We need a benchtop automatic screw-tightening machine with two work stations. It's for contract assemblers who run it two shifts a day. The operator loads one station while the other is working, and the two may be running different products. Plan on 200 machines a year.

The screws are M3 pan heads to ISO 7045, up to 8 mm long, and some are stainless. They go in at up to 0.5 N m. With both stations running I want at least 24 screws a minute, and the machine has to notice a screw that strips or doesn't seat. Each station needs to reach a 250 x 250 mm field, with screw heads at heights up to 80 mm apart. Part and fixture together weigh up to 5 kg per station. It should come back to the same spot within 0.1 mm. Worn bits get changed by the operator, without tools. Screws will get dropped on the machine, so keep them out of the moving parts. If power or air goes, or someone hits a stop, nothing may fall. There has to be a stop within reach of either hand.

The customer's bench gives us 1,250 mm of width and 850 mm of depth, with a shelf 900 mm above it, and it's good for 100 kg. There's a 230 V socket, from which we may draw 1.5 kW, and 6 bar shop air. Customers bring their own fixtures, guards and screw presenters. A presenter wants 24 V at 0.5 A and sends back a "screw ready" signal. We're an ordinary machine builder: milling, turning, sheet metal, welding, coating, wiring and assembly in house or nearby, with suppliers for castings, extrusions, mouldings, forgings, springs, gears, circuit boards and the usual motion and air components.

# The design

**Two jobs that must not wait for each other**

I start with the rate. One screw costs about 0.7 s to reach the presenter, 1.0 s to dip and lift, 0.5 s to travel back, 0.6 s to come down, 0.6 s to drive and 0.5 s to rise: 3.9 s. A single head serving both stations gives 60 / 3.9 = 15 screws a minute, so it fails. Two heads give 30.

Two heads on one moving gantry would share their front-to-back position, and two different products could not run together. So the gantry stands still. Each head moves sideways on it, and each station has its own slide that carries the work front to back. A slide can then stop for loading while the other runs. Its drives stay live, though, because the safety relay cuts both stations together. Before release each station needs a cut-off of its own, tied to the customer's guard; the model has none yet.

Each X and Y axis gets 300 mm. A head runs from 68 to 368 mm off the machine's middle: the 250 mm field lies from 68 to 318, and the pick-up point at 350 stays outside it. The table's middle is at 184, so the field sits 9 mm outward of it. At their closest the heads' centre lines are 136 mm apart.

Two shifts mean about 12 screws x 960 minutes x 250 days x 0.6 m = up to 1,700 km a year on each X axis. That rules out plain bushes, so X and Y run on pairs of 15 mm ball rails. The worst load on a table is a screw at the field's edge, 134 mm from the middle, with the float at full air pressure: 100 N plus 25 N of driver weight, and 50 N of work taken at the same lever. That is 23 N m, or about 360 N up and down on rails 65 mm apart, whose blocks are rated above 10 kN. Front to back, 175 N at 125 mm gives 11 N m on each of two blocks, which are rated near 100.

**Fast across, gentle down**

I want 800 mm/s on X and Y. A ball screw of 10 mm lead would need 4,800 rpm, where a stepper has little torque left. A 24-tooth pulley of 3 mm pitch moves 72 mm a turn and needs 667 rpm. A 2 N m closed-loop stepper on its 11.46 mm radius gives about 170 N standing, and 100 N at speed. I estimate a head at 9.5 kg, so it accelerates at about 10 m/s² and covers the 282 mm from the inner end to the presenter in some 0.43 s.

Each belt run is set to 170 N, so the pulley shaft is pulled with 340 N. That is far more than a motor's front bearing should carry, so the pulley has its own shaft in a double-row 3001 bearing, with a jaw coupling to the motor.

Z is different. It holds about 4 kg all day, and must hold it without power. On the belt pulley that takes 40 N x 11.46 mm = 0.46 N m. On a ball screw of 10 mm lead it takes 0.06 N m. I use the screw, with a 1.2 N m stepper that has a power-off brake. It gives 680 N standing and runs 300 mm/s at 1,800 rpm.

Those 680 N must never reach the work. If Z itself pressed the bit down, a height taught 1 mm too low would crush a part. So the driver floats on the Z slide, on a 12 mm miniature rail, and a 16 mm air cylinder presses it: 201 mm² x 0.25 MPa = 50 N. With the driver's weight and the nose spring's 7 N against it, the bit sees about 70 N. At 0.5 MPa the rod side lifts with 86 N. A spring-applied rod lock holds the driver when the air goes. The lift would also pinch a finger between the rod's arm and the cylinder's bracket, so a sheet guard on the bracket covers the arm's whole stroke in front, outside and behind. With the heads at their closest it keeps about 10 mm from the other one's vacuum tube.

The spindle is a 200 W servo with 0.64 N m rated torque. A clutch screwdriver only stops at torque. The servo also counts turns, so a stripped thread and a short screw look different, and a reed switch on the cylinder confirms the seated height. The bit holder slides on the servo's key in its own 6804 bearing. A cushion spring preloaded to 90 N stays shut at 70 N and can yield up to 3.5 mm on a hard landing.

Magnets don't hold stainless screws, so the nose holds them by vacuum. Its sprung sleeve has a 5.8 mm mouth for the 5.6 mm head, and a funnel that gathers a head 0.6 mm aside. A sprung ball holds the hexagon bit, which pulls out through the sleeve by hand.

**A gantry that is thin where the bench is narrow**

The columns stand outside the base and are only 35 mm thick, in the direction in which the heads push. Both heads starting together push 340 N. Each hollow column has a second moment of 195,000 mm⁴ over 371 mm of free height. With both ends held, two columns give 2 x 12EI/L³ = 6,300 N/mm, so the beam sways 0.05 mm while accelerating. The joints will add some, and the head must settle before it comes down.

Columns, beam, Y beds and base sides are 6063 extrusions. At 200 machines a year I can have my own sections, with hollows for harnesses, screw ports and guard lips drawn in. A casting would need cores for those cable ways and machining on more faces. Rail seats are milled, one with a shoulder that sets the master rail. Carriages and bearing blocks are milled from 6061. Covers are laser-cut and coated steel. Tray and deck panels are coated aluminium sheet: in steel they would weigh 14 kg instead of 5, and leave only 5 kg of the bench's 100 for presenters and guards. With 7 kg of electronics on it, the tray would sag some 14 mm over the 786 mm between its screws, and only 9.7 mm are free below. So three rubber pads, 9 mm high, stand under its middle. A hand that presses the middle of the deck with 100 N bends it about 2.5 mm, and the bars lie 24 mm below. Where two dowels place a part, the piece that slips over them has one round hole and one slot 5.03 mm wide, since two round holes would jam on the scatter of their distance.

Fixed covers lie over the X and Y drives, and the carriages reach round their edges. On the Y beds a wall stands 16 mm above the deck beside each cover, so a rolling screw stops there. If the walls ended below the carriages, 11.8 mm would be open under the cover, and a bouncing screw with its 5.6 mm head could get in. So the walls, and the beam's lips too, rise 7 mm into grooves under the carriages, which leaves 4.8 mm open.

The grooves leave 3 mm of the carriages' 10 mm plates. An ear takes up to 23 N m / 116 mm + 175 N / 2, about 290 N, at most 9.5 mm from the groove's inner edge. Even on the shorter carriage, with 70 mm of length, that makes 26 MPa and bends the ear less than 0.01 mm.

**Wires, stops and the order of building**

Harnesses rise inside the columns, and the two servo cables behind them. All run under a hood behind the beam, and those for the heads go on through two cable chains on top. Electronics stand on a tray under the deck, whose three panels come off separately.

Two mushroom buttons, 672 mm apart, act on a two-channel safety relay. It cuts the 48 V motor supply, vents the air and drops the valves. The Z brakes and rod locks then close.

The base is bolted up first, then the Y units go in with their rails and drives. The left column follows, the beam's dowels are pushed into it, and the right column closes the frame. Heads are built on their own back plates and hung on the carriages. The beam cover slides out sideways behind them, and the hood comes off rearward with the chains left in place.

**Against the brief**

- Rate: 30 a minute by the motion budget against 24; to be tested.
- Loading one station while the other works: missed for safety, until each station has a cut-off of its own.
- Two shifts: not shown. Each head drives 12 x 960 x 250 = 2.9 million screws a year, and the life of rails, belts, ball screws, float cylinders and chain cables has to be worked out for that.
- Field: met, 300 x 300 mm of travel. Height: met, 100 mm of Z; the sleeve comes down to 1 mm above the table.
- Load of 5 kg: met on the guides, as worked above.
- Torque: met, 0.64 N m. Fault detection: turns, torque and height are all read; limits to be tested.
- Return within 0.1 mm: a 1,000-line encoder resolves 72 / 4,000 = 0.018 mm; to be tested with belt and frame.
- Width: met, about 1,110 mm over the chain loops with both heads outermost. Depth: met, about 735 mm with the air hose. Height: met, about 815 mm over the bowed air tubes.
- Mass: 76 kg estimated, 86 with both stations loaded but without presenters and guards; to be weighed. That leaves 14 kg for two presenters and the guards, and whether they keep within that is to be weighed too.
- Supply: met, 1.3 kW, and the machine runs on 5 bar. Presenters: met, two sockets with a signal line and 24 V at 0.5 A each, which takes 24 W of the logic supply's 100.
- Nothing falls: brake and rod lock hold heads and drivers, to be tested; missed for a screw at the nose, which drops when the vacuum goes. Sprung fingers in the sleeve's mouth must hold it without air; whether they fit into its 1.1 mm wall has to be worked out, and how they let go is to be tested. Stops at either hand: met.
- Bit change without tools: to be tested; with the sleeve pushed back, only 7 mm of the bit stands out to grip.
- Dropped screws: rolling ones are stopped, and the 4.8 mm openings are too low for the 5.6 mm head of one that bounces; to be tested. Missed for the beam's upper opening, which faces up and lets a screw in by its shank. It needs a roof, but between the carriages' ears and the Z home switches above them only 4.5 mm are free. How a sheet that reaches nearly 70 mm forward stays clear of both has to be worked out.

I accept two weak spots. In a well narrower than the 8 mm sleeve the bit reaches only 7 mm deep. And the rod lock holds one way only, so that a hand can push a driver up.

A third I don't accept: the cap of the rising driver passes 1 mm beside the cylinder's bracket, and can catch a finger that lies on it. The guard can't close that side, because the driver itself runs there. Whether a weaker lift or a shield that rides on the cap cures it has to be worked out. The guard itself adds a spot of the same kind: the driver's plate starts 21 mm below the guard's front wing and rises 1.5 mm beside its end, so a finger on the plate's edge can be caught there. A wing 35 mm longer would reach below the plate from the start; whether it then clears tall work has to be worked out.

These points are open. The model that follows doesn't solve them yet, and each holds up its release:

- fingers caught between the driver's cap and the bracket, or between its plate and the guard
- a screw lost with the vacuum
- screws falling into the beam from above
- a station that can start while it is being loaded

- the life of the wearing parts over two shifts

design.py (build123d, millimetres) builds the pieces and their assembly, and ends with product, the parts list, where each made piece names the folder of its shop programs. Its other words: bodies: what moves as one, the first standing still; joins: how the copies of a body hold; joints: a tree, each at 0 in the pose drawn; stops: copies that meet at the end of a range; loops: pins that close a linkage; couples: gears, screws, belts and cables; springs: their two ends; cables: drawn only; order: each copy with the way it comes from, and how far; show: about six seconds of the product at work; carries: the load of its use; yearly: how many are made in a year; spec: the ratings, loads, sizes and flows of such a product; drives: what moves each axis; tools: tool points with their payload. Part 1 of 5:

FILE: design.py
"""Desktop screw-driving robot: two heads on a fixed gantry over two work slides."""

import math
from collections import defaultdict

from build123d import *


UP, DOWN = Vector(0, 0, 1), Vector(0, 0, -1)
BACK, FRONT = Vector(0, 1, 0), Vector(0, -1, 0)
RIGHT, LEFT = Vector(1, 0, 0), Vector(-1, 0, 0)
BOTH = (-1, 1)


def grid(xs, ys, zs):
    """Every point with one of these x, y and z; a single number stands for itself."""
    xs, ys, zs = (v if isinstance(v, (list, tuple)) else [v] for v in (xs, ys, zs))
    return [Vector(x, y, z) for x in xs for y in ys for z in zs]


def pair(half, middle=0):
    return [middle - half, middle + half]


def row(count, pitch, middle=0):
    return [middle + pitch * (k - (count - 1) / 2) for k in range(count)]


def seen(place, spots):
    """Points of a placed piece, in the frame that it is placed in."""
    return [(place * Location(spot)).position for spot in spots]


def shifted(spots, way, by):
    return [spot + way * by for spot in spots]


def sin(angle):
    return math.sin(math.radians(angle))


def cos(angle):
    return math.cos(math.radians(angle))


def tan(angle):
    return math.tan(math.radians(angle))


# ---- Stock and standards
SKIN_T, DECK_T, TRAY_T, PLATE_T = 1.52, 1.9, 2.28, 3.04  # sheet gauges 16, 14, 13 and 11
PITCH = {3: 0.5, 4: 0.7, 5: 0.8, 6: 1, 8: 1.25}  # ISO metric coarse
CLEAR = {3: 3.4, 4: 4.5, 5: 5.5, 6: 6.6, 8: 9}  # ISO 273 medium
CLINCH = {3: (4.2, 6.3, 1.5), 4: (5.4, 7.9, 2)}  # self-clinching nuts: hole, body, height
HEAD_SEAT = {3: 6.5, 4: 8, 5: 10}  # counterbores for ISO 4762 heads
LEAD_IN, RUNNING_PLAY = 0.5, 0.03
DOWEL_D, DOWEL_L, DOWEL_SEAT = 5, 12, 4.98  # ISO 2338 m6, and the hole that it is pressed into
DOWEL_SLOT = (6, DOWEL_D + RUNNING_PLAY)  # takes up the scatter in the distance of two dowels: length, width
DOWEL_ROOM = DOWEL_L / 2 + 1  # depth of a blind hole or slot for a dowel's free end

# ---- Base: x = 0 in the middle, y = 0 at the top of the console's slope
BASE_HALF, BASE_FRONT, BASE_REAR = 415, 8, 535
TRAY_Z, DECK_Z = 12, 170  # top faces
LEDGE_Z = DECK_Z - DECK_T
SIDE_H = DECK_Z - TRAY_Z
SIDE_WALL, SIDE_FLANGE, SIDE_LEDGE, SIDE_BOSS = 6, 30, 12, 14
STRIP_W, STRIP_T, STRIP_IN = 18, 1.5, 19  # blue edge strip, and its middle from the outer face
DECK_HALF = BASE_HALF - SIDE_FLANGE - 0.3
BAR_W, BAR_H, BAR_SCREW = 40, 20, 11  # cross bars
BAR_HALF = BASE_HALF - SIDE_WALL
FOOT_D, FOOT_H = 36, TRAY_Z - TRAY_T
FEET = grid(pair(395), [35, 505], TRAY_Z)
TRAY_PADS, TRAY_PAD = grid(0, row(3, 190, 270), -TRAY_T), (20, 9)  # they keep the tray's middle from sagging onto the bench: diameter and height
TRAY_SCREWS = grid(pair(393), row(3, 150, 270), TRAY_Z)
REAR_SCREWS = grid(pair(BASE_HALF - 8), BASE_REAR, [TRAY_Z + 8, DECK_Z - 8])
DECK_FRONT_SCREW = grid(0, 16, LEDGE_Z)
DECK_REAR_SCREWS = grid(row(3, 305), BASE_REAR - 10, LEDGE_Z)
DECK_SEAM = 0.5  # between the three panels, in front of the Y covers
DECK_STUDS = [Vector(spot.X, DECK_FRONT_SCREW[0].Y, LEDGE_Z) for spot in DECK_REAR_SCREWS[::2]]  # flush keyhole studs hold the side panels' fronts
STUD_HOLE, STUD_NECK, STUD_HEAD, STUD_SLIDE = 5.4, 2.5, 5, 5.5
PRESENTER_SCREW_Z, PRESENTER_PIN_Z, PRESENTER_SPAN = 105, 135, 80  # M6 and pin holes in each side, on the bit's line, for a screw presenter's bracket

# ---- Console
SLOPE, CONSOLE_RUN, CORNER_R = 40, 125, 30
CONSOLE_HALF = BASE_HALF + SKIN_T
SLOPE_FOOT_Z = LEDGE_Z - CONSOLE_RUN * tan(SLOPE)
LIP_Z, RECESS, LEG_X = 40, 15, 365
CHEEK_REAR = 32  # the cheeks lap over the side profiles
CHEEK_SCREWS = grid(BASE_HALF, 22, [45, 135])
PANEL = Plane((0, 0, LEDGE_Z), x_dir=RIGHT, z_dir=(0, -sin(SLOPE), cos(SLOPE)))
PANEL_MIDDLE = -CONSOLE_RUN / cos(SLOPE) / 2
SCREEN_W, SCREEN_H = 204, 145
SCREEN_CUT = (192, 138)  # 7-inch panel cut-out
BUTTON_D, STOP_D = 19, 22
BUTTONS = grid(row(3, 55, -219) + row(3, 55, 219), PANEL_MIDDLE, 0)
STOPS = grid(pair(336), PANEL_MIDDLE, 0)
PORT_Y, PORT_Z = RECESS - CONSOLE_RUN, 26
PENDANT_X, SERIAL_X, ROCKER_X = -283, -187, 257
DSUB_15, DSUB_9 = (27.5, 33.3), (19.2, 25)  # D-sub shells A and E: cut-out length, screw pitch
DSUB_H, DSUB_HOLE = 10.5, 3.1
ROCKER_CUT = (28, 13)

# ---- Belt axes (X and Y): y along the travel, z = 0 on the floor that carries the rails
FLOOR_T = 8
RAIL_X, RAIL_W, RAIL_PITCH, RAIL_SEAT = 32.5, 15, 60, 9.7  # HGR15 rail
DATUM_X, DATUM_H = RAIL_X + RAIL_W / 2, 1.5  # the master rail lies against this milled shoulder; the other follows the carriage
BLOCK_W, BLOCK_L, BLOCK_H, BLOCK_HOLES, BLOCK_THREAD = 34, 61.4, 28, 26, 5  # HGH15CA block
STEPPER_W, STEPPER_HOLES, STEPPER_PILOT, STEPPER_FLANGE = 57, 47.14, 38.1, 5  # NEMA 23
STEPPER_SHAFT_D, STEPPER_SHAFT_L, STEPPER_L, BRAKE_STEPPER_L = 8, 21, 95, 112
STEPPER_SCREWS = grid(pair(STEPPER_HOLES / 2), pair(STEPPER_HOLES / 2), 0)
STEPPER_PLUGS = [Vector(-8, STEPPER_W / 2, -56), Vector(8, STEPPER_W / 2, -83)]  # windings, encoder
BRAKE_STEPPER_PLUGS = grid(pair(9), STEPPER_W / 2, 7 - BRAKE_STEPPER_L)
PLUG_L = 8
TEETH, BELT_PITCH, BELT_W, BELT_T, TOOTH_H = 24, 3, 15, 1.3, 1.2  # HTD 3M
BELT_FEED = TEETH * BELT_PITCH
WHEEL_D, WHEEL_FLANGE_D, WHEEL_W, WHEEL_FLANGE_T, WHEEL_Z = 22.2, 26.5, 19, 1.5, 5.5
BELT_Z = WHEEL_Z + (WHEEL_W - BELT_W) / 2
PULLEY_BORE, PULLEY_COLLAR, PULLEY_FLAT, PULLEY_FLAT_Z = 10, 15, 0.5, BELT_Z + 3
PULLEY_BEARING = (12, 28, 12, 17)  # double-row 3001, which takes the belt's 340 N off the motor: bore, outside, width, inner ring
MOUNT_H, MOUNT_SEAT, MOUNT_TOP, MOUNT_LIP, MOUNT_ROOM = 35, 36, 1.5, (24, 1), 28.4  # the pulley's housing, between floor and motor
MOUNT_SPIGOT_D = MOUNT_SEAT - 0.05
MOUNT_SCREWS = grid(pair(19.5), pair(19.5), 0)
MOUNT_FOOT = -FLOOR_T - MOUNT_H
PULLEY_BEARING_Z = MOUNT_TOP - MOUNT_LIP[1] - PULLEY_BEARING[2]
COUPLING_D, COUPLING_SCREW_X = 25, 8
JAW_L, JAW_HUB = 26, 8.5  # jaw coupling from motor to pulley shaft
JAW_Z = PULLEY_BEARING_Z - 0.5 - JAW_L
IDLER_BEARING = (6, 15, 5, 8.9)  # 696: bore, outside, width, inner ring
IDLER_SHOULDER, IDLER_BORE = 4.5, 13
IDLER_RING = (8, 1)  # under and over the two bearings, so that boss and screw clamp their inner rings only: outside, thickness
IDLER_BOSS_H = WHEEL_Z + IDLER_SHOULDER - IDLER_RING[1]
RING_PLAY = 0.03  # for the retaining compound round an outer ring
TENSION_W, TENSION_Y, TENSION_T, TENSION_SLIDE = 2 * RAIL_X - RAIL_W - 0.6, (-7, 9), 5, 2  # it slides between the rails
TENSION_SCREWS = grid(pair(19), sum(TENSION_Y) / 2, 0)
JACK_W, JACK_H, JACK_T, JACK_FOOT, JACK_Z = 8, 16, 8, (30, 4), 11.5
JACK_X = TOOTH_H + 1.6 + (JACK_W - WHEEL_D) / 2  # inside the belt's loop, 1.6 clear of the teeth
JACK_PAD = (15, 21)  # the upstand on the tension block's tail, on which the jack screw bears
JACK_AT = Vector(JACK_X, JACK_PAD[1] + 2 * TENSION_SLIDE, 0)
JACK_SCREWS = grid(0, [14, 24], 0)
CLAMP_L, CLAMP_Z, CLAMP_X, CLAMP_GROOVE_W = 21, 2, (2.5, WHEEL_D / 2), 1.8
CLAMP_GROOVES = grid(CLAMP_X[1], row(7, BELT_PITCH), 0)
CLAMP_SCREWS = grid(6.5, pair(6), 0)
KEEPER_X, KEEPER_H, KEEPER_T = CLAMP_X[1] + BELT_T - 0.1, 25, TRAY_T  # drawn onto the belt's back, whatever its thickness
KEEPER_SCREWS = grid(CLAMP_X[0], 0, pair(BELT_W / 2 + 2, BELT_Z + BELT_W / 2))
SENSOR_X, SENSOR_D, SENSOR_PITCH, SENSOR_L = 7, 8, 1, 40  # M8 x 1 inductive switch, which sees the belt clamp from home right up to the buffer
SADDLE_T, SADDLE_SINK, EAR_W, EAR_H, EAR_GAP = 10, 4.5, 11, 23, 1.5
COVER_Z, COVER_LIP = 48, 9
GUARD_T, GUARD_H = 2.5, 27.2  # walls beside the rails; no finger passes between them and the cover
RIM_X, RIM_W, RIM_H = 52.25, 1.5, 34.2  # the walls' thin tops run in grooves under the carriage, and leave 4.8 below the cover: no M3 head passes
BUFFER_D, BUFFER_L, BUFFER_Z, RUN_OUT = 15, 25, 35, 2  # 200 N/mm: a head at 800 mm/s (3 J) sinks in 5.5, and nothing else meets before 8
BUFFER_NOTCH = (28, 6.5)  # width and corner radius of the buffer's room in a carriage

# ---- Y slides
Y_X, Y_COVER_W, Y_FRONT = 184, 102, 20
Y_FLOOR_Z = DECK_Z + 30 - COVER_Z
Y_BED = (Y_FRONT + SKIN_T, BASE_REAR - SKIN_T)
Y_WALL = 6
Y_SADDLE_L, Y_AT = 110, 140
Y_TRAVEL = (100, 400)
Y_RAIL_L, Y_RAIL_HOLES = 420, 7
Y_RAIL_AT = sum(Y_TRAVEL) / 2
Y_PULLEY, Y_IDLER, Y_SENSOR = 495, 48, 120
Y_CLAMP = 18  # behind the saddle's middle
END_W, END_T, END_H, END_SCREW_X, END_RELIEF = 94, 10, 43, 30, 9  # end blocks
END_COVER_HOLES = grid(pair(36), 0, BLOCK_H + SADDLE_T / 2)
BUFFER_SPACER_L = 40  # carries the rear buffer over the pulley
FIXTURE_SCREW_Y, FIXTURE_PIN_D, FIXTURE_PIN_Y = 40, 6, (0, 10)  # M5 and H7 pin holes for the user's fixture plate, which fits one way only

# ---- Gantry
BEAM_FRONT, BEAM_TOP, BEAM_H = 370, 601, 106
BEAM_Z = BEAM_TOP - BEAM_H / 2
BEAM_FLOOR_Y = BEAM_FRONT + COVER_Z
BEAM_DEPTH, BEAM_WALL = 38, 4
BEAM_PORT_X, BEAM_PORT_Z, BEAM_PORT_D, BEAM_BOSS_D = 43, -21, 6.8, 15  # screw ports
BEAM_DOWEL_X = 40
BEAM_WINDOW_W, BEAM_WINDOW_FROM = 62, 330  # for the motors
COLUMN_W, COLUMN_D = 35, 85
COLUMN_Y = BEAM_FRONT + SKIN_T + COLUMN_D / 2
COLUMN_H = BEAM_TOP - TRAY_Z
COLUMN_INNER, COLUMN_OUTER, COLUMN_END = 5, 4, 6  # walls
COLUMN_WINDOW = (24, 68, 530)  # cable window at the rear: width, height, middle
GANTRY_HALF = BASE_HALF + COLUMN_W
BAR_Y = [90, 250, COLUMN_Y]
BAR_Z = Y_FLOOR_Z - FLOOR_T
BED_SCREW_X, BED_DOWEL_X, BED_DOWEL_SLOT = 19, 9, 7  # a hole on the front bar's dowel and a slot on the rear one's set each bed square
BAR_DOWELS = grid(BAR_HALF, BAR_Y, BAR_Z - BAR_H / 2)
COLUMN_BAR_SCREWS = grid(BASE_HALF, pair(BAR_SCREW, COLUMN_Y), BAR_Z - BAR_H / 2)
COLUMN_BOLTS = grid(BASE_HALF, pair(25, COLUMN_Y), 37)
COLUMN_DOWELS = grid(BASE_HALF, pair(25, COLUMN_Y), 62)
BEAM_SCREWS = grid(BASE_HALF, BEAM_FLOOR_Y - BEAM_PORT_Z, pair(BEAM_PORT_X, BEAM_Z))
BEAM_DOWELS = grid(BASE_HALF, BEAM_FLOOR_Y + FLOOR_T / 2, pair(BEAM_DOWEL_X, BEAM_Z))
BEAM_COVER_SCREWS = grid(439, BEAM_FRONT + SKIN_T, pair(26, BEAM_Z))
COLUMN_NOTCH = (7, 8)
COLUMN_NOTCH_Z = [BEAM_TOP - BEAM_H + COLUMN_NOTCH[0] / 2 - 1, BEAM_TOP - COLUMN_NOTCH[0] / 2]
COLUMN_TOP_SCREW = Vector(BASE_HALF + COLUMN_W / 2, COLUMN_Y + (COLUMN_D - COLUMN_END) / 2, BEAM_TOP)
HARNESS_SLOT, HARNESS_Z = (66, 18), 104  # from the column into the base
GROMMET_D, GROMMET_AT = 22, Vector(BASE_HALF, 475, HARNESS_Z)  # the driver's plug passes the hole, and the grommet is split
HOOD_FRONT, HOOD_REAR, HOOD_LAP = 442, 562, 22  # chain tray and motor hood behind the beam
HOOD_SCREWS = grid(row(4, 200), 449, 0)
HOOD_REAR_SCREWS = [Vector(spot.X, HOOD_REAR, BEAM_TOP - HOOD_LAP / 2) for spot in HOOD_SCREWS]
HOOD_INLET, HOOD_SLIT = (200, 44), 10
DRIVER_LEAD_AT = Vector(430, 500, 0)  # where the green cable leaves the hood

# ---- X slides
X_AT = (-339, 279)
X_TRAVEL = (68, 368)  # from the middle, on either side
PRESENTER_X = 350  # where a screw is picked up
X_CARRIAGE_L, X_SCREW, X_CLAMP = 70, 27, -16.5
X_RAIL_L, X_RAIL_HOLES = 820, 14
X_PULLEY, X_IDLER, X_SENSOR = 386, 17, 349
BRIDGE_LEG, BRIDGE_RISER, BRIDGE_Z = 10, 22, (27, 38, 45)  # carries both inner buffers over the idlers and props the cover: arch, shoulders, top
BRIDGE_T = 2 * (X_TRAVEL[0] - X_CARRIAGE_L / 2 - RUN_OUT - BUFFER_L)
BRIDGE_SCREWS = grid(pair(19.5), 0, 0)
X_EAR = BEAM_H / 2 + EAR_GAP + EAR_W / 2
EAR_DOWELS = grid(pair(X_EAR), 0, EAR_H)  # a hole and a slot set the head upright

# ---- Heads: origin at the middle of the back plate's lower front edge
HEAD_W, HEAD_H, HEAD_Z, HEAD_FRONT = 95, 377, 408, -71
HEAD_CREASE, HEAD_SLOPE, HEAD_MOUTH = 336, 30, 142
BACK_T = 10
BACK_W, BACK_H = HEAD_W - 2 * SKIN_T, HEAD_H - 4
HEAD_Y = BEAM_FLOOR_Y - BLOCK_H - EAR_H - BACK_T
HEAD_SCREWS = grid(pair(X_SCREW), BACK_T, pair(X_EAR, BEAM_Z - HEAD_Z))
HEAD_DOWELS = grid(0, BACK_T, pair(X_EAR, BEAM_Z - HEAD_Z))
HOUSING_SCREW_Z = row(3, 150, 175)
TUBE_CLAMP_AT = Vector(-HEAD_W / 2, -45, 300)
TUBE_CLAMP_HOLES = grid(pair(9), 0, 0)

# ---- Z slides
Z_TRAVEL, Z_LEAD = 100, 10
Z_RAIL_X, Z_RAIL_L, Z_RAIL_HOLES = -24, 240, 4
GROOVE_DEPTH, GROOVE_PLAY = 1, 0.2  # the head's rails and the float's block lie in grooves, against the right wall
Z_BLOCK_Z, Z_BLOCK_PITCH = 163, 62
Z_SENSOR_AT, Z_SENSOR_OUT = Vector(-37, 0, 214), 2.3
SCREW_X, SCREW_Y, SCREW_D = 15, -31, 12  # SFU1210 ball screw
SCREW_BEARING = (8, 22, 7, 12.5)  # 608 and 708: bore, outside, width, inner ring
SUPPORT_W, SUPPORT_NOSE, SUPPORT_SHOULDER, SUPPORT_BORE = 40, 19, 4, 16
FOOT_SEAT = SCREW_BEARING[1] + RING_PLAY
FOOT_BLOCK_Z, FOOT_BLOCK_H, BEARING_BLOCK_Z = 2, 12, 166
BEARING_BLOCK_H = SUPPORT_SHOULDER + 2 * SCREW_BEARING[2]
TOP_SHOULDER = SUPPORT_SHOULDER + 0.3
SUPPORT_SCREW_X, SUPPORT_DOWEL_X = 14, 6
RETAINER_SCREWS = grid(pair(14), pair(11), 0)
MOTOR_PLATE_Z, MOTOR_PLATE_W, MOTOR_PLATE_T = 227, 58, 10
COUPLING_Z, COUPLING_L, COUPLING_HUB = 196, 30, 11
RING_T, LOCKNUT_H = 5, 6.5
NUT_D, NUT_FLANGE_T, NUT_Z, NUT_BODY_L, NUT_TAIL = 24, 10, 130, 30, 20
NUT_SEAT = NUT_D + 0.5
NUT_SCREWS = grid(pair(16 * cos(30)), pair(16 * sin(30)), 0)
SLIDE_Y, SLIDE_T, SLIDE_W, SLIDE_Z = -53, 8, 88, (-10, 222)
SLIDE_FRONT = SLIDE_Y - SLIDE_T
SPACER_L, SPACER_T, SPACER_SINK = 102, GROOVE_DEPTH - SLIDE_Y - BLOCK_H, 3.5
SPACER_SCREWS = grid(pair(BLOCK_HOLES / 2), 0, [z for middle in pair(Z_BLOCK_PITCH / 2) for z in pair(BLOCK_HOLES / 2, middle)])
NUT_HOUSING_SCREWS = grid([-4, 14], SLIDE_Y - SCREW_Y, pair(8, NUT_BODY_L / 2))
NUT_HOUSING_SINK = 4
Z_MOTOR_SLOT = (34, 333)  # width, lower end
CHAIN_BRACKET_X, CHAIN_BRACKET_ARM, CHAIN_BRACKET_LEG = (-40, 58), 32, 36

# ---- Float slides and drivers
FLOAT_TRAVEL = 100
MINI_RAIL_W, MINI_RAIL_L, MINI_RAIL_Z, MINI_RAIL_SEAT = 12, 148, 67, 4.5  # MGN12 rail
MINI_RAIL_Y = SLIDE_FRONT + GROOVE_DEPTH
MINI_RAIL_HOLES = row(6, 25)
MINI_BLOCK_W, MINI_BLOCK_H, MINI_BLOCK_Z, MINI_BLOCK_THREAD = 27, 13, 17, 3.5  # MGN12H block
MINI_BLOCK_HOLES = grid(pair(10), pair(10), 0)
CYLINDER_X, CYLINDER_Y, CYLINDER_Z = 54, -94, 140
CYLINDER_NOSE, CYLINDER_PITCH, CYLINDER_PORTS, ROD_D, ROD_END = 16, 1.5, [32, 134], 6, -2  # 16 mm pen cylinder, M16 x 1.5 nose
LOCK_D, LOCK_L, LOCK_PORT = 24, 24, Vector(0, 11, 12)  # rod lock in the front cap
REED_Z = (48, 121)  # screw seated, driver up
BRACKET_H, BRACKET_FOOT, BRACKET_RIM = 20, (34, 44), 13.5
BRACKET_EAR, BRACKET_STEP, BRACKET_BORE = 8, 14, 16.5  # under the ear lies the cylinder's nut
BRACKET_SCREWS = grid(sum(BRACKET_FOOT) / 2, SLIDE_FRONT, pair(5, CYLINDER_Z - BRACKET_H / 2))
ROD_GUARD_X, ROD_GUARD_H = (37.5 - CYLINDER_X, 50 - CYLINDER_X), 150  # ends of its front and rear wings, beside the driver plate and the housing
ROD_GUARD_SCREWS = grid(CYLINDER_X + BRACKET_RIM, [CYLINDER_Y - 8, CYLINDER_Y + 9], CYLINDER_Z - BRACKET_EAR / 2)
CARRIAGE_Y, CARRIAGE_T, CARRIAGE_W, CARRIAGE_H, CARRIAGE_SINK = MINI_RAIL_Y - MINI_BLOCK_H + GROOVE_DEPTH, 10, 67, 71, 4
ARM_Z, ARM_H, ARM_RIM, ARM_SINK = -8, 20, 8, 11
ARM_SCREWS = grid(CARRIAGE_W / 2, CARRIAGE_Y - CARRIAGE_T / 2, pair(5, ARM_Z + ARM_H / 2))
DRIVER_W, DRIVER_R, DRIVER_WALL = 66, 5, 2.5
DRIVER_GAP = 0.5  # between the coated driver and its carriage
DRIVER_REACH = DRIVER_W / 2 + DRIVER_GAP
DRIVER_AT = Vector(0, CARRIAGE_Y - CARRIAGE_T - DRIVER_REACH, -41)  # on the bit's axis, under the driver plate
DRIVER_PLATE_W, DRIVER_PLATE_T, DRIVER_BASE_H, SLEEVE_H, DRIVER_CAP_T = 72, 10, 13, 105, 4
SPINDLE_BEARING = (20, 32, 7, 23.8)  # 6804, which takes all the bit's thrust: bore, outside, width, inner ring
DRIVER_BORE = SPINDLE_BEARING[1] + RING_PLAY  # in plate and base: it holds the bearing, and the nose's spigot centres both
BASE_SPIGOT, CAP_SPIGOT, SLEEVE_PLAY = 10, 2, 0.4
CARRIAGE_SCREWS = grid(row(3, 24), DRIVER_REACH + CARRIAGE_T / 2, 0)
CARRIAGE_DOWELS = grid(pair(12), DRIVER_REACH + CARRIAGE_T / 2, DRIVER_PLATE_T)
DRIVER_BASE_SCREWS = grid(pair(27), pair(12), 0)
SERVO_W, SERVO_PILOT, SERVO_FLANGE, SERVO_SHAFT_D, SERVO_SHAFT_L = 60, 50, 7, 14, 30  # 60 mm servo flange
KEY_W, KEY_L, KEY_OUT = 5, 20, 2  # ISO 773 key 5 x 5
SERVO_SEAT = SERVO_PILOT + 0.05
SERVO_SCREWS = grid(pair(35 * cos(45)), pair(35 * cos(45)), 0)
SLEEVE_Z = DRIVER_PLATE_T + DRIVER_BASE_H
SERVO_Z, SERVO_L = SLEEVE_Z + BASE_SPIGOT, 80
CAP_POST_L, CAP_POST_THREAD = 85, 12  # they hold the servo down, and the cap on the sleeve
CAP_TOP = SLEEVE_Z + SLEEVE_H + DRIVER_CAP_T
SOCKET_D, SOCKET_PITCH, SOCKET_H, SOCKET_DEPTH, DRIVER_PLUG_L = 16, 0.75, 8, 13, 72

# ---- Noses: z = 0 under the driver plate
SPINDLE_BEARING_Z, SHIM, CIRCLIP = SLEEVE_Z - SPINDLE_BEARING[2], (28, 0.5), (19, 24, 1.2)  # DIN 988: outside, thickness; DIN 471: groove, outside, thickness
SPINDLE_RING = (23, 0.5)  # keeps the turning shim off the bearing's seal and outer ring: outside, thickness
SHIM_Z = SPINDLE_BEARING_Z - SPINDLE_RING[1] - SHIM[1]
CUSHION_TRAVEL = 3.5  # the holder slides on the servo's key, so that no thrust or blow reaches the motor
CUSHION_D, CUSHION_WIRE, CUSHION_COILS, CUSHION_FREE = 26.6, 2.2, 2, 27  # 90 N at rest; a landing at 300 mm/s (0.1 J) takes 1 mm
CUSHION_Z = SERVO_Z - SERVO_SHAFT_L - CUSHION_TRAVEL - 0.5  # also the floor of the holder's bore
CUSHION_FITTED = SHIM_Z - CUSHION_Z
HOLDER_BORE, HOLDER_STOP_D, HOLDER_FLANGE, HOLDER_NECK_D, HOLDER_Z = SERVO_SHAFT_D + 0.2, 21.4, (27, 2), 10, (-17, 26)  # only the key touches the servo's shaft; tip and top
KEY_SLOT, KEY_SLOT_Z = KEY_W + 0.05, CUSHION_Z + 0.5  # width and lower end
ANVIL_D, ANVIL_L, ANVIL_THREAD, ANVIL_CORE = 6, 4, 5.5, 7  # the set screw on which the bit butts
BIT_D, BIT_L, BIT_HEX_L, BIT_GROOVE_D = 4, 55, 14, 3.4  # 4 mm hexagon shank with a ball groove
BIT_SEAT = BIT_D + RUNNING_PLAY
BIT_Z = CUSHION_Z - ANVIL_L
BALL_D, BALL_Z, BALL_THROAT, BAND = 3, -14.5, (2.7, 2.3), (9, 3, 0.4)  # detent, which stays under the bush over the cushion's travel: the throat's bore and radius; the band's bore, width and thickness
NOSE_D, NOSE_L, NOSE_FLANGE_D, NOSE_FLANGE_T, NOSE_SPIGOT = 28, 32, 46, 6, SPINDLE_BEARING_Z - 0.1
BUSH_D, BUSH_L, BUSH_Z = 14, 5, -9  # guides the holder and shuts the vacuum room
NOSE_ROOMS = [(29, BUSH_Z + BUSH_L), (BUSH_D - 0.02, BUSH_Z), (12, -18), (5.5, -19.5)]  # diameter and floor: cushion, bush, vacuum room, throat
NOSE_SCREWS = grid(pair(19.5 * cos(45)), pair(19.5 * cos(45)), 0)
NOSE_PORT = Vector(-13, 0, -13.5)
ADJUSTER_D, ADJUSTER_PITCH, ADJUSTER_BORE = 16, 1, 10
ADJUSTER_Z = (-49, -41, -27, -20.5)  # tip, shoulder, start of the thread, top
ADJUSTER_RELIEF, ADJUSTER_THREAD = (ADJUSTER_D - 1.4, 2), 6  # diameter and width; depth in the nose
SEAL_BORE, SEAL_LAND, SEAL_Z, SEAL_GROOVE, O_RING = 14, 5, -22.5, (11.6, 2), (11.5, 1.5)  # squeezed by a fifth
TIP_D, TIP_PLAY, TIP_BORE, TIP_MOUTH, TIP_TRAVEL = 8, 0.05, 4.8, (5.8, 3), 10  # vacuum sleeve for M3 heads; the bit reaches 7 into a well that is too narrow for it
TIP_Z, TIP_COLLAR, TIP_STEM_D, TIP_FUNNEL = BIT_Z - BIT_L - TIP_MOUTH[1], (9.7, 2), 7, 30
SPRING_D, SPRING_WIRE, SPRING_COILS, SPRING_FREE = 9.2, 0.8, 7, 27  # 7 N at rest, against 3 N of suction on the sleeve
SPRING_Z = ADJUSTER_Z[1] + TIP_COLLAR[1]
SPRING_FITTED = NOSE_ROOMS[-1][1] - SPRING_Z

# ---- Cable chains
LINK_PITCH, LINK_H, LINK_W, LINK_WALL, LINK_PIN, LINK_BEND = 30, 20, 48, 5, 6, 50
LINK_COUNT, CHAIN_PIN_X, CHAIN_RISE = 19, 70, 136
CHAIN_Y = 486
CHAIN_FOOT = 2  # the end bracket stands so much under the links
CHAIN_Z = BEAM_TOP + SKIN_T + CHAIN_FOOT + LINK_H / 2
SHELF_Z = CHAIN_Z + CHAIN_RISE - LINK_H / 2 - HEAD_Z
CHAIN_BRACKET_SCREWS = grid(pair(30), BACK_T, SHELF_Z - 24)
CHAIN_END_L, CHAIN_END_HOLES = 34, grid(24, pair(12), 0)
CHAIN_LOOPS = {-1: ([15, 50, 85, 112, 133], [163, 180]), 1: ([25, 55, 90, 125, 142], [160, 178, 180])}  # headings round each loop
CHAIN_LYING = {-1: 5, 1: 4}  # links on the tray that rise into the loop as the head runs right in


def chain_path(side):
    """Headings of a chain's links (0 is outward, 90 up), and its pins as (distance from the middle, z), from the fixed end."""
    rising, level = CHAIN_LOOPS[side]
    left_over = CHAIN_RISE / LINK_PITCH - sum(sin(h) for h in rising + level)
    loop = rising + [180 - math.degrees(math.asin(left_over))] + level
    headings = [0] * (LINK_COUNT - len(loop)) + loop
    pins = [(abs(X_AT[side > 0]) + CHAIN_PIN_X - LINK_PITCH * sum(cos(h) for h in headings), CHAIN_Z)]
    for h in headings:
        pins.append((pins[-1][0] + LINK_PITCH * cos(h), pins[-1][1] + LINK_PITCH * sin(h)))
    return headings, pins


def chain_screws(side):
    return [Vector(side * (chain_path(side)[1][0][0] - spot.X), CHAIN_Y + spot.Y, 0) for spot in CHAIN_END_HOLES]


# ---- Cased electrics and air parts: width, depth, height, number of terminals
CASES = {"Stepper drive": (96, 69, 27, 4), "Servo drive": (110, 76, 30, 4), "Motor supply": (275, 127, 41, 4), "Logic supply": (109, 97, 30, 5),
         "Controller": (200, 100, 32, 13), "Power block": (70, 24, 16, 5), "Air manifold": (70, 30, 24, 4), "Dump valve": (62, 40, 40, 3)}
CASE_EAR, CASE_EAR_T, TERMINAL_H = 10, 2, 8
DRIVE_X, DRIVE_Y = 300, {"y": 130, "x": 212, "z": 294, "spindle": 380}
TRAY_CASES = {"Stepper drive": [Pos(side * DRIVE_X, DRIVE_Y[axis], 0) for side in BOTH for axis in "yxz"],
              "Servo drive": [Pos(side * DRIVE_X, DRIVE_Y["spindle"], 0) for side in BOTH],
              "Motor supply": [Pos(0, 335, 0)], "Logic supply": [Pos(172, 75, 0) * Rot(0, 0, 90)], "Controller": [Pos(0, 195, 0)],
              "Power block": [Pos(side * 190, 260, 0) * Rot(0, 0, 90) for side in BOTH], "Air manifold": [Pos(-185, 420, 0)], "Dump valve": [Pos(-290, 450, 0)]}
DIN_AT, DIN_L, DIN_W, DIN_H = Vector(0, 465, 0), 230, 35, 7.5  # EN 60715 top-hat rail
DIN_SCREWS = grid(pair(107), 0, 0)
MODULE_W, MODULE_L, MODULE_SHOULDER, MODULE_H = 36, 85, 38, 60
MODULES, MODULE_PITCH = ["Safety relay", "Contactor", "Contactor", "Inrush limiter", "Breaker"], 40
EARTH_STUD_L, EARTH_HOLE, LOCK_WASHER_T = 12, 4, 0.5  # pressed-in M4 studs, bare metal round them
TRAY_EARTHS, CONSOLE_EARTH_AT = grid(135, [440, 415], 0), Vector(80, 17, LEDGE_Z - SKIN_T)
DECK_EARTHS = grid([-270, 100, 270], 490, LEDGE_Z)
BOARD_AT, BOARD_SIZE, BOARD_T, STANDOFF_L = Vector(-30, 80, 0), (200, 90), 1.6, 10
BOARD_HOLES = grid(row(3, 95), pair(40), 0)
BOARD_PLUGS = {"x1 home": (-82, 36), "head 1": (-58, 36), "fan 1": (-35, 36), "air": (-22, 36), "safety": (16, 36), "fan 2": (35, 36), "head 2": (58, 36), "x2 home": (82, 36),
               "y1 home": (-80, -36), "panel 1": (-60, -36), "presenter 1": (-35, -36), "presenter 2": (12, -36), "panel 2": (30, -36), "y2 home": (50, -36),
               "supply": (75, -36), "controller": (0, 0)}
VENTS, VENT = grid(row(21, 14), [-60, -10], 0), (40, 5)
FANS, FAN_W, FAN_T, FAN_HOLES = grid(pair(285), BASE_REAR, 85), 80, 25, grid(pair(35.75), pair(35.75), 0)
INLET_AT, INLET_CUT, INLET_HOLES = Vector(365, BASE_REAR, 70), (28.5, 32.5), grid(pair(18), 0, 0)  # IEC 60320 C14 with a fuse drawer
PANEL_EARTH_AT = INLET_AT + Vector(-8, 0, 30)
REGULATOR_AT, GAUGE_D = Vector(-398, BASE_REAR + SKIN_T, 186), 32
REGULATOR_HOLES = grid(30, 0, pair(10, -44))
AIR_INLET_AT = Vector(-345, BASE_REAR, 110)
PRESENTER_SOCKETS = grid(pair(100), BASE_REAR, 130)
HEAD_CASES = {"Valve block": (20, 44, 40), "Ejector": (-14, 16, 46), "Junction box": (-35, 18, 28)}  # x, width, depth behind the back plate
HEAD_CASE_Z, HEAD_CASE_H = 265, 40


def shelf_holes(side):
    return [Vector(side * (CHAIN_PIN_X - spot.X), CHAIN_Y - HEAD_Y + spot.Y, SHELF_Z) for spot in CHAIN_END_HOLES]


def case_holes(name):
    return grid(pair((CASES[name][0] + CASE_EAR) / 2), 0, 0)


def case_terminals(name):
    width, depth, height, count = CASES[name]
    return grid(row(count, min(22, (width - 8) / count)), depth / 2 - 8, height + TERMINAL_H)


def head_case_holes(name):
    return grid(HEAD_CASES[name][0], BACK_T, pair(HEAD_CASE_H / 2 + 4, HEAD_CASE_Z))


# ======================================== Features ========================================

def facing(spot, way):
    return Plane(spot, z_dir=way).location


def block(x, y, z, mode=Mode.ADD):
    """A box between these limits."""
    with Locations((sum(x) / 2, sum(y) / 2, sum(z) / 2)):
        Box(abs(x[1] - x[0]), abs(y[1] - y[0]), abs(z[1] - z[0]), mode=mode)


def boss(spots, way, d, length, mode=Mode.ADD):
    with Locations(*[facing(spot, way) for spot in spots]):
        Cylinder(d / 2, length, align=(Align.CENTER, Align.CENTER, Align.MIN), mode=mode)


def drill(spots, way, d, depth):
    boss(spots, way, d, depth, Mode.SUBTRACT)


def seat(spots, way, d, depth):
    """A bored seat with its lead-in."""
    drill(spots, way, d, depth)
    with Locations(*[facing(spot, way) for spot in spots]):
        Cone(d / 2 + LEAD_IN, d / 2, LEAD_IN, align=(Align.CENTER, Align.CENTER, Align.MIN), mode=Mode.SUBTRACT)


def hole_and_slot(spots, way, hole_depth, slot_depth):
    """For a pair of dowels: a reamed hole places the piece, and a slot that points at the hole keeps it from turning."""
    first, second = spots
    seat([first], way, DOWEL_D, hole_depth)
    for flare, depth, taper in ((0, slot_depth, 0), (LEAD_IN, LEAD_IN, 45)):
        with BuildSketch(Plane(second, x_dir=second - first, z_dir=way)) as slot:
            SlotOverall(*[side + 2 * flare for side in DOWEL_SLOT])
        extrude(slot.sketch, depth, taper=taper, mode=Mode.SUBTRACT)


def blind_tap(spots, way, size, depth):
    """A thread of that depth, in a hole drilled three pitches deeper."""
    drill(spots, way, size, depth)
    drill(spots, way, round(size - PITCH[size] + 0.001, 1), depth + 3 * PITCH[size])


def groove(width, y, z):
    """An upright seat for a rail or block of that width; x = 0 is the middle of what lies in it."""
    block((-width / 2 - GROOVE_PLAY, width / 2), y, z, Mode.SUBTRACT)


def counterbore(spots, way, size, through, sink):
    drill(spots, way, CLEAR[size], through)
    drill(spots, way, HEAD_SEAT[size], sink)


def folded(plane, corners, t, radii=None):
    """Section of a bent sheet: its outer face runs anticlockwise through the corners; the inside radius is t, unless outer radii are given."""
    outer = [Vector(*corner) for corner in corners]
    normals = [(b - a).normalized().rotate(Axis.Z, 90) for a, b in zip(outer, outer[1:])]
    inner = [p + (m + n) * (t / (1 + m.dot(n))) for p, m, n in zip(outer, normals[:1] + normals, normals + normals[-1:])]
    with BuildSketch(plane) as section:
        Polygon(*[(p.X, p.Y) for p in outer + inner[::-1]], align=None)
        for k, radius in enumerate(radii or [2 * t] * (len(outer) - 2), 1):
            fillet(section.vertices().sort_by_distance(outer[k])[0], radius)
            fillet(section.vertices().sort_by_distance(inner[k])[0], radius - t)
    return section.sketch


def turned(profile):
    """A body of revolution about z, from its (radius, z) outline."""
    with BuildSketch(Plane.XZ) as section:
        Polygon(*profile, align=None)
    revolve(section.sketch, Axis.Z)


def mirrored(spots):
    return [Vector(-spot.X, spot.Y, spot.Z) for spot in spots]


def starboard(spots):
    return [spot for spot in spots if spot.X > 0]


# ======================================== Made pieces: base ========================================

SIDE_AT = Pos(BASE_HALF, 0, TRAY_Z)


def side_section():
    """Extruded channel with a groove for the strip, a ledge for the deck and two screw bosses."""
    with BuildSketch(Plane.XZ.offset(-BASE_FRONT)) as section:
        Rectangle(SIDE_FLANGE, SIDE_H, align=(Align.MAX, Align.MIN))
        with Locations((-SIDE_WALL, SIDE_H / 2)):
            Rectangle(SIDE_FLANGE, SIDE_H - 2 * SIDE_BOSS, align=(Align.MAX, Align.CENTER), mode=Mode.SUBTRACT)
        with Locations((-SIDE_BOSS, SIDE_H / 2)):
            Rectangle(SIDE_FLANGE, SIDE_H - 2 * SIDE_WALL, align=(Align.MAX, Align.CENTER), mode=Mode.SUBTRACT)
        with Locations((-SIDE_FLANGE, SIDE_H - SIDE_WALL)):
            Rectangle(SIDE_LEDGE, SIDE_WALL - DECK_T, align=(Align.MAX, Align.MIN))
        with Locations((-STRIP_IN, SIDE_H)):
            Rectangle(STRIP_W + 0.4, STRIP_T, align=(Align.CENTER, Align.MAX), mode=Mode.SUBTRACT)
    return section.sketch


def make_right_side():
    def local(spots):
        return seen(SIDE_AT.inverse(), starboard(spots))

    bar_screws = grid(BASE_HALF, [y for middle in BAR_Y for y in pair(BAR_SCREW, middle)], BAR_Z - BAR_H / 2)
    presenter = pair(PRESENTER_SPAN / 2, HEAD_Y + DRIVER_AT.Y)
    with BuildPart() as side:
        extrude(side_section(), BASE_REAR - BASE_FRONT, dir=BACK)
        with BuildSketch(Plane.YZ):
            with Locations((COLUMN_Y, HARNESS_Z - TRAY_Z)):
                SlotOverall(*HARNESS_SLOT)
        extrude(amount=-SIDE_WALL, mode=Mode.SUBTRACT)
        drill(local(bar_screws + COLUMN_BOLTS), LEFT, CLEAR[8], SIDE_WALL)
        seat(local(COLUMN_DOWELS + grid(BASE_HALF, presenter, PRESENTER_PIN_Z)), LEFT, DOWEL_SEAT, SIDE_WALL)
        seat(local(BAR_DOWELS), RIGHT, DOWEL_D, SIDE_WALL)
        drill(local(grid(BASE_HALF, presenter, PRESENTER_SCREW_Z)), LEFT, 6, SIDE_WALL)
        drill(local(CHEEK_SCREWS), LEFT, 4, SIDE_WALL)
        drill(local([GROMMET_AT]), LEFT, GROMMET_D, SIDE_WALL)
        drill(local(TRAY_SCREWS), UP, 4, SIDE_WALL)
        drill(local(FEET), UP, 6, SIDE_WALL)
        blind_tap(local(REAR_SCREWS), FRONT, 4, 10)
    return side.part


def make_left_side():
    return mirror(make_right_side(), Plane.YZ)


def make_edge_strip():
    with BuildPart() as strip:
        with BuildSketch(Plane.XZ):
            Rectangle(STRIP_W, STRIP_T, align=(Align.CENTER, Align.MAX))
        extrude(amount=BASE_FRONT - BASE_REAR)
    return strip.part


def make_cross_bar():
    with BuildPart() as bar:
        with BuildSketch(Plane.YZ):
            Rectangle(BAR_W, BAR_H, align=(Align.CENTER, Align.MAX))
        extrude(amount=BAR_HALF, both=True)
        for side in BOTH:
            blind_tap(grid(side * BAR_HALF, pair(BAR_SCREW), -BAR_H / 2), LEFT * side, 8, 17)
            seat(grid(side * BAR_HALF, 0, -BAR_H / 2), LEFT * side, DOWEL_SEAT, DOWEL_L - SIDE_WALL + 1)
            blind_tap(grid(pair(BED_SCREW_X, side * Y_X), 0, 0), DOWN, 5, 11)
            seat(grid(side * Y_X + BED_DOWEL_X, 0, 0), DOWN, DOWEL_SEAT, DOWEL_L / 2)
    return bar.part


def tray_threads():
    cases = [spot for name, places in TRAY_CASES.items() for place in places for spot in seen(place, case_holes(name))]
    return cases + seen(Pos(DIN_AT), DIN_SCREWS)


def make_tray():
    """Floor of the base; its front flange is the recessed strip that carries the ports and the mains switch."""
    flange_half, bend = LEG_X - 1, 2 * TRAY_T
    with BuildPart() as tray:
        with BuildSketch() as plan:
            with Locations((0, -CONSOLE_RUN)):
                Rectangle(2 * CONSOLE_HALF, CONSOLE_RUN + BASE_REAR, align=(Align.CENTER, Align.MIN))
            fillet(plan.vertices().group_by(Axis.Y)[0], CORNER_R)
            with Locations((0, PORT_Y + bend + TRAY_T)):
                Rectangle(2 * (flange_half + TRAY_T), 2 * RECESS, align=(Align.CENTER, Align.MAX), mode=Mode.SUBTRACT)
            with Locations(*[(x, BASE_REAR) for x in pair(CONSOLE_HALF)]):
                Rectangle(2 * SKIN_T, 2 * (BASE_REAR - CHEEK_REAR), mode=Mode.SUBTRACT)
            with Locations(*VENTS):
                SlotOverall(*VENT, rotation=90, mode=Mode.SUBTRACT)
        extrude(amount=-TRAY_T)
        extrude(folded(Plane.YZ, [(PORT_Y, LIP_Z - TRAY_Z - 0.5), (PORT_Y, -TRAY_T), (PORT_Y + 3 * bend, -TRAY_T)], TRAY_T), flange_half, both=True)
        with BuildSketch(Plane.XZ.offset(-PORT_Y)):
            for x, (length, screws) in ((PENDANT_X, DSUB_15), (SERIAL_X, DSUB_9)):
                with Locations((x, PORT_Z - TRAY_Z)):
                    RectangleRounded(length, DSUB_H, 3)
                    with GridLocations(screws, 0, 2, 1):
                        Circle(DSUB_HOLE / 2)
            with Locations((ROCKER_X, PORT_Z - TRAY_Z)):
                Rectangle(*ROCKER_CUT)
        extrude(amount=-TRAY_T, mode=Mode.SUBTRACT)
        drill(shifted(TRAY_SCREWS, DOWN, TRAY_Z), DOWN, CLEAR[4], TRAY_T)
        drill(shifted(FEET, DOWN, TRAY_Z), DOWN, CLEAR[6], TRAY_T)
        drill(tray_threads(), DOWN, CLINCH[4][0], TRAY_T)
        drill(TRAY_EARTHS, DOWN, EARTH_HOLE, TRAY_T)
        drill(seen(Pos(BOARD_AT), BOARD_HOLES), DOWN, CLINCH[3][0], TRAY_T)
    return tray.part


def deck_panel(left, right):
    """The deck between these x, without the Y beds' openings; each panel comes off by itself and bares the electrics under it"""
    with BuildSketch() as plan:
        with Locations((left, BASE_FRONT)):
            Rectangle(right - left, BASE_REAR - BASE_FRONT, align=(Align.MIN, Align.MIN))
        with Locations(*[(x, Y_BED[0] - 0.5) for x in pair(Y_X)]):
            Rectangle(Y_COVER_W + 2 * GUARD_T + 0.6, BASE_REAR, align=(Align.CENTER, Align.MIN), mode=Mode.SUBTRACT)
    extrude(plan.sketch, DECK_T)


def make_deck():
    with BuildPart() as deck:
        deck_panel(*pair(Y_X - DECK_SEAM / 2))
        drill(shifted(DECK_FRONT_SCREW + [DECK_REAR_SCREWS[1]], DOWN, LEDGE_Z), UP, CLEAR[4], DECK_T)
        drill([DECK_EARTHS[1] + DOWN * LEDGE_Z], UP, EARTH_HOLE, DECK_T)
    return deck.part


def make_side_deck():
    """The right one; turned over, it is the left."""
    with BuildPart() as deck:
        deck_panel(Y_X + DECK_SEAM / 2, DECK_HALF)
        for spots, d in ((DECK_STUDS, STUD_HOLE), (DECK_REAR_SCREWS, CLEAR[4]), (DECK_EARTHS, EARTH_HOLE)):
            drill([spots[-1] + DOWN * LEDGE_Z], UP, d, DECK_T)
    return deck.part

def make_rear_panel():
    """Two fan grilles, the mains inlet and its earth stud, the air inlet, the presenters' sockets, and three tabs under the deck"""
    tab_w, tab_l, bend = 110, 20, 2 * SKIN_T
    here = Pos(0, -BASE_REAR, 0)
    with BuildPart() as panel:
        with BuildSketch(Plane.XZ):
            with Locations((0, FOOT_H)):
                Rectangle(2 * BASE_HALF, LEDGE_Z - FOOT_H, align=(Align.CENTER, Align.MIN))
            with Locations(*[(spot.X, LEDGE_Z) for spot in DECK_REAR_SCREWS]):
                Rectangle(tab_w + 2 * SKIN_T, 2 * (bend + SKIN_T), mode=Mode.SUBTRACT)
            for fan in FANS:
                for z in row(9, 8):
                    with Locations((fan.X, fan.Z + z)):
                        SlotOverall(round(2 * math.sqrt(38 ** 2 - z ** 2)), 5, mode=Mode.SUBTRACT)
            with Locations((INLET_AT.X, INLET_AT.Z)):
                RectangleRounded(*INLET_CUT, 2, mode=Mode.SUBTRACT)
        extrude(amount=-SKIN_T)
        for spot in DECK_REAR_SCREWS:
            extrude(folded(Plane.YZ.offset(spot.X), [(SKIN_T, LEDGE_Z - 3 * bend), (SKIN_T, LEDGE_Z), (-tab_l, LEDGE_Z)], SKIN_T), tab_w / 2, both=True)
        fan_screws = [spot for fan in FANS for spot in seen(Pos(fan) * Rot(90, 0, 0), FAN_HOLES)]
        drill(seen(here, REAR_SCREWS + fan_screws), BACK, CLEAR[4], SKIN_T)
        drill(seen(here * Pos(INLET_AT), INLET_HOLES), BACK, CLEAR[3], SKIN_T)
        drill(seen(here * Pos(REGULATOR_AT), REGULATOR_HOLES), FRONT, CLINCH[4][0], SKIN_T)
        drill(seen(here, [PANEL_EARTH_AT]), BACK, EARTH_HOLE, SKIN_T)
        drill(seen(here, [AIR_INLET_AT]), BACK, GROMMET_D, SKIN_T)
        drill(seen(here, PRESENTER_SOCKETS), BACK, SOCKET_D + 0.3, SKIN_T)
        drill(seen(here, DECK_REAR_SCREWS), DOWN, CLINCH[4][0], SKIN_T)
    return panel.part


def make_console_face():
    """Top flange, slope and lip in one sheet; the slope runs on over the cheeks."""
    bend, tongue = 2 * SKIN_T, (200, 25)
    lip_half = LEG_X + bend
    top, foot = bend * tan(SLOPE / 2), CONSOLE_RUN / cos(SLOPE) - bend * tan((90 - SLOPE) / 2)
    corner = foot - (CONSOLE_RUN - CORNER_R) / cos(SLOPE)
    with BuildPart() as face:
        extrude(folded(Plane.YZ, [(BASE_FRONT, LEDGE_Z), (0, LEDGE_Z), (-CONSOLE_RUN, SLOPE_FOOT_Z), (-CONSOLE_RUN, LIP_Z), (PORT_Y + TRAY_T, LIP_Z)], SKIN_T), lip_half, both=True)
        block((lip_half - 4, lip_half), (-CONSOLE_RUN, PORT_Y + TRAY_T), (LIP_Z, LIP_Z + bend), Mode.SUBTRACT)
        block((4 - lip_half, -lip_half), (-CONSOLE_RUN, PORT_Y + TRAY_T), (LIP_Z, LIP_Z + bend), Mode.SUBTRACT)
        extrude(folded(Plane.YZ, [(BASE_FRONT, LEDGE_Z), (0, LEDGE_Z), (-10, LEDGE_Z - 10 * tan(SLOPE))], SKIN_T), CONSOLE_HALF, both=True)
        block(pair(tongue[0] / 2), (BASE_FRONT, tongue[1]), (LEDGE_Z - SKIN_T, LEDGE_Z))
        block(pair(DECK_HALF - SIDE_LEDGE - 1), (BASE_FRONT, Y_BED[0] - 1), (LEDGE_Z - SKIN_T, LEDGE_Z))
        with BuildSketch(Plane.XY.offset(LEDGE_Z)):  # keyholes for the side decks
            with Locations(*[(spot.X, spot.Y - STUD_SLIDE / 2) for spot in DECK_STUDS]):
                SlotCenterToCenter(STUD_SLIDE, STUD_NECK + 0.5, rotation=90)
            with Locations(*[(spot.X, spot.Y - STUD_SLIDE) for spot in DECK_STUDS]):
                Circle(STUD_HEAD / 2 + 0.3)
        extrude(amount=-SKIN_T, mode=Mode.SUBTRACT)
        with BuildSketch(PANEL):
            with Locations((0, -top)):
                Rectangle(2 * CONSOLE_HALF, foot - corner - top, align=(Align.CENTER, Align.MAX))
                Rectangle(2 * (CONSOLE_HALF - CORNER_R), foot - top, align=(Align.CENTER, Align.MAX))
            with Locations(*[(x, corner - foot) for x in pair(CONSOLE_HALF - CORNER_R)]):
                Ellipse(CORNER_R, corner)
        extrude(amount=-SKIN_T)
        with BuildSketch(PANEL):
            with Locations((0, PANEL_MIDDLE)):
                RectangleRounded(*SCREEN_CUT, 2)
            with Locations(*BUTTONS):
                Circle(BUTTON_D / 2 + 0.15)
            with Locations(*STOPS):
                Circle(STOP_D / 2 + 0.15)
        extrude(amount=-SKIN_T, mode=Mode.SUBTRACT)
        drill(DECK_FRONT_SCREW, DOWN, CLINCH[4][0], SKIN_T)
        drill([CONSOLE_EARTH_AT], UP, EARTH_HOLE, SKIN_T)
    return face.part


def make_right_cheek():
    """Side, rolled corner and leg of the console; its top edge lies under the slope."""
    def under_slope(y):
        return LEDGE_Z + y * tan(SLOPE) - SKIN_T / cos(SLOPE)

    centre = Vector(CONSOLE_HALF - CORNER_R, CORNER_R - CONSOLE_RUN, 0)
    bend, top = 2 * SKIN_T, LEDGE_Z - SKIN_T
    knee = bend * tan(SLOPE / 2)
    below_knee = knee - SKIN_T * sin(SLOPE)
    with BuildPart() as cheek:
        plan = [(LEG_X, PORT_Y + TRAY_T), (LEG_X, -CONSOLE_RUN), (CONSOLE_HALF, -CONSOLE_RUN), (CONSOLE_HALF, CHEEK_REAR)]
        extrude(folded(Plane.XY.offset(TRAY_Z), plan, SKIN_T, [bend, CORNER_R]), top - TRAY_Z, dir=UP)
        with BuildSketch(Plane.YZ.offset(centre.X)):
            Polygon((centre.Y, under_slope(centre.Y)), (below_knee, under_slope(below_knee)), (knee, top), (centre.Y, top), align=None)
        extrude(amount=2 * CORNER_R, mode=Mode.SUBTRACT)
        for turn in row(7, 15, 45):
            with BuildSketch(Plane(centre, x_dir=(cos(turn), -sin(turn), 0), z_dir=(-sin(turn), -cos(turn), 0))):
                with Locations((CORNER_R, under_slope(centre.Y - CORNER_R * sin(turn)))):
                    Rectangle(10, SIDE_H, align=(Align.CENTER, Align.MIN))
        loft(mode=Mode.SUBTRACT)
        block((LEG_X, centre.X), (-CONSOLE_RUN, centre.Y), (under_slope(-CONSOLE_RUN), top), Mode.SUBTRACT)
        block((LEG_X, LEG_X + bend), (-CONSOLE_RUN, centre.Y), (LIP_Z, top), Mode.SUBTRACT)
        drill(CHEEK_SCREWS, RIGHT, CLEAR[4], SKIN_T)
    return cheek.part


def make_left_cheek():
    return mirror(make_right_cheek(), Plane.YZ)


# ======================================== Made pieces: belt axes ========================================

def drive_holes(place, pulley, idler, sensor):
    """The pulley housing's seat, and the threads for tensioner and sensor, in the floor of a belt axis."""
    drill(seen(place, grid(0, pulley, 0)), DOWN, MOUNT_SEAT, FLOOR_T)
    drill(seen(place * Pos(0, pulley, 0), MOUNT_SCREWS), DOWN, CLEAR[4], FLOOR_T)
    drill(seen(place * Pos(0, idler, 0), TENSION_SCREWS + seen(Pos(JACK_AT), JACK_SCREWS)), DOWN, 4, FLOOR_T)
    drill(seen(place, grid(SENSOR_X, sensor, 0)), DOWN, SENSOR_D, FLOOR_T)


def rail_channel(width, skim):
    """Outline of the room over the floor, with the master rail's shoulder; so much is left on floor and shoulder for milling."""
    return [(-width / 2, skim), (DATUM_X - skim, skim), (DATUM_X - skim, DATUM_H), (width / 2, DATUM_H), (width / 2, COVER_Z), (-width / 2, COVER_Z)]


def y_bed_section(skim=0):
    with BuildSketch(Plane.XZ.offset(-Y_BED[0])) as section:
        with Locations((0, -FLOOR_T)):
            Rectangle(Y_COVER_W + 2 * Y_WALL, FLOOR_T + LEDGE_Z - Y_FLOOR_Z, align=(Align.CENTER, Align.MIN))
        Rectangle(Y_COVER_W + 2 * GUARD_T, GUARD_H, align=(Align.CENTER, Align.MIN))
        with Locations(*[(x, 0) for x in pair(RIM_X)]):
            Rectangle(RIM_W, RIM_H, align=(Align.CENTER, Align.MIN))
        Polygon(*rail_channel(Y_COVER_W, skim), align=None, mode=Mode.SUBTRACT)
    return section.sketch


def make_y_bed():
    """An extruded channel sunk into the deck, which lies on its walls"""
    with BuildPart() as bed:
        extrude(y_bed_section(), Y_BED[1] - Y_BED[0], dir=BACK)
        drive_holes(Location(), Y_PULLEY, Y_IDLER, Y_SENSOR)
        drill(grid(pair(RAIL_X), row(Y_RAIL_HOLES, RAIL_PITCH, Y_RAIL_AT), 0), DOWN, 4, FLOOR_T)
        drill(grid(BED_DOWEL_X, BAR_Y[0], 0), DOWN, DOWEL_D, FLOOR_T)
        with BuildSketch():
            with Locations((BED_DOWEL_X, BAR_Y[-1])):
                SlotOverall(BED_DOWEL_SLOT, DOWEL_D + RUNNING_PLAY, rotation=90)
        extrude(amount=-FLOOR_T, mode=Mode.SUBTRACT)
        drill(grid(pair(BED_SCREW_X), BAR_Y, 0) + grid(pair(END_SCREW_X), [Y_BED[0] + END_T / 2, Y_BED[1] - END_T / 2], 0), DOWN, CLEAR[5], FLOOR_T)
    return bed.part


def make_y_end_block():
    with BuildPart() as end:
        with BuildSketch(Plane.XZ) as section:
            Rectangle(END_W, END_H, align=(Align.CENTER, Align.MIN))
            chamfer(section.vertices().group_by(Axis.Y)[0], END_RELIEF)
        extrude(amount=END_T / 2, both=True)
        drill(shifted(END_COVER_HOLES + grid(0, 0, BUFFER_Z), FRONT, END_T / 2), BACK, 4, END_T)
        blind_tap(grid(pair(END_SCREW_X), 0, 0), UP, 5, 11)
    return end.part


def make_y_cover():
    half, bend = (BASE_REAR - Y_FRONT) / 2, 2 * SKIN_T
    side, drop = Y_COVER_W / 2, DECK_Z + 0.3 - Y_FLOOR_Z - COVER_Z
    with BuildPart() as cover:
        extrude(folded(Plane.XZ, [(side, -COVER_LIP), (side, 0), (-side, 0), (-side, -COVER_LIP)], SKIN_T), half - bend, both=True)
        extrude(folded(Plane.YZ, [(half, drop), (half, 0), (-half, 0), (-half, drop)], SKIN_T), side - bend, both=True)
        drill(seen(Pos(0, -half, -COVER_Z), END_COVER_HOLES), BACK, CLEAR[4], 2 * half)
    return cover.part


def saddle_body(cover_w, length, clamp_at, buffer_at):
    """A plate on two rail blocks, with two ears that reach round the edges of the fixed cover, and a notch whose floor meets a buffer."""
    gap = cover_w + 2 * EAR_GAP
    with BuildSketch(Plane.XZ) as section:
        Rectangle(gap + 2 * EAR_W, EAR_H, align=(Align.CENTER, Align.MIN))
        with Locations((0, SADDLE_T)):
            Rectangle(gap, EAR_H, align=(Align.CENTER, Align.MIN), mode=Mode.SUBTRACT)
    extrude(section.sketch, length / 2, both=True)
    for x in pair(RIM_X):  # grooves for the walls' rims
        block(pair(RIM_W / 2 + 1, x), pair(length), (0, RIM_H + 0.8 - BLOCK_H), Mode.SUBTRACT)
    with BuildSketch() as notch:
        with Locations((0, buffer_at + math.copysign(BUFFER_L, buffer_at))):
            RectangleRounded(BUFFER_NOTCH[0], 2 * BUFFER_L, BUFFER_NOTCH[1])
    extrude(notch.sketch, SADDLE_T, mode=Mode.SUBTRACT)
    counterbore(shifted(saddle_screws() + shifted(CLAMP_SCREWS, BACK, clamp_at), UP, SADDLE_T), DOWN, 4, SADDLE_T, SADDLE_SINK)


def saddle_screws():
    return grid([x for rail in pair(RAIL_X) for x in pair(BLOCK_HOLES / 2, rail)], pair(BLOCK_HOLES / 2), 0)


def make_y_saddle():
    ears = pair(Y_COVER_W / 2 + EAR_GAP + EAR_W / 2)
    with BuildPart() as saddle:
        saddle_body(Y_COVER_W, Y_SADDLE_L, Y_CLAMP, Y_BED[0] + END_T + BUFFER_L + RUN_OUT - Y_TRAVEL[0])
        blind_tap(grid(ears, pair(FIXTURE_SCREW_Y), EAR_H), DOWN, 5, 12)
        seat([Vector(x, y, EAR_H) for x, y in zip(ears, FIXTURE_PIN_Y)], DOWN, FIXTURE_PIN_D, EAR_H)
    return saddle.part


def make_x_carriage():
    with BuildPart() as carriage:
        saddle_body(BEAM_H, X_CARRIAGE_L, X_CLAMP, BASE_HALF - BUFFER_L - RUN_OUT - X_TRAVEL[1])
        drill(grid(pair(X_EAR), pair(X_SCREW), EAR_H), DOWN, CLEAR[5], EAR_H)
        hole_and_slot(EAR_DOWELS, DOWN, EAR_H, DOWEL_ROOM)
    return carriage.part
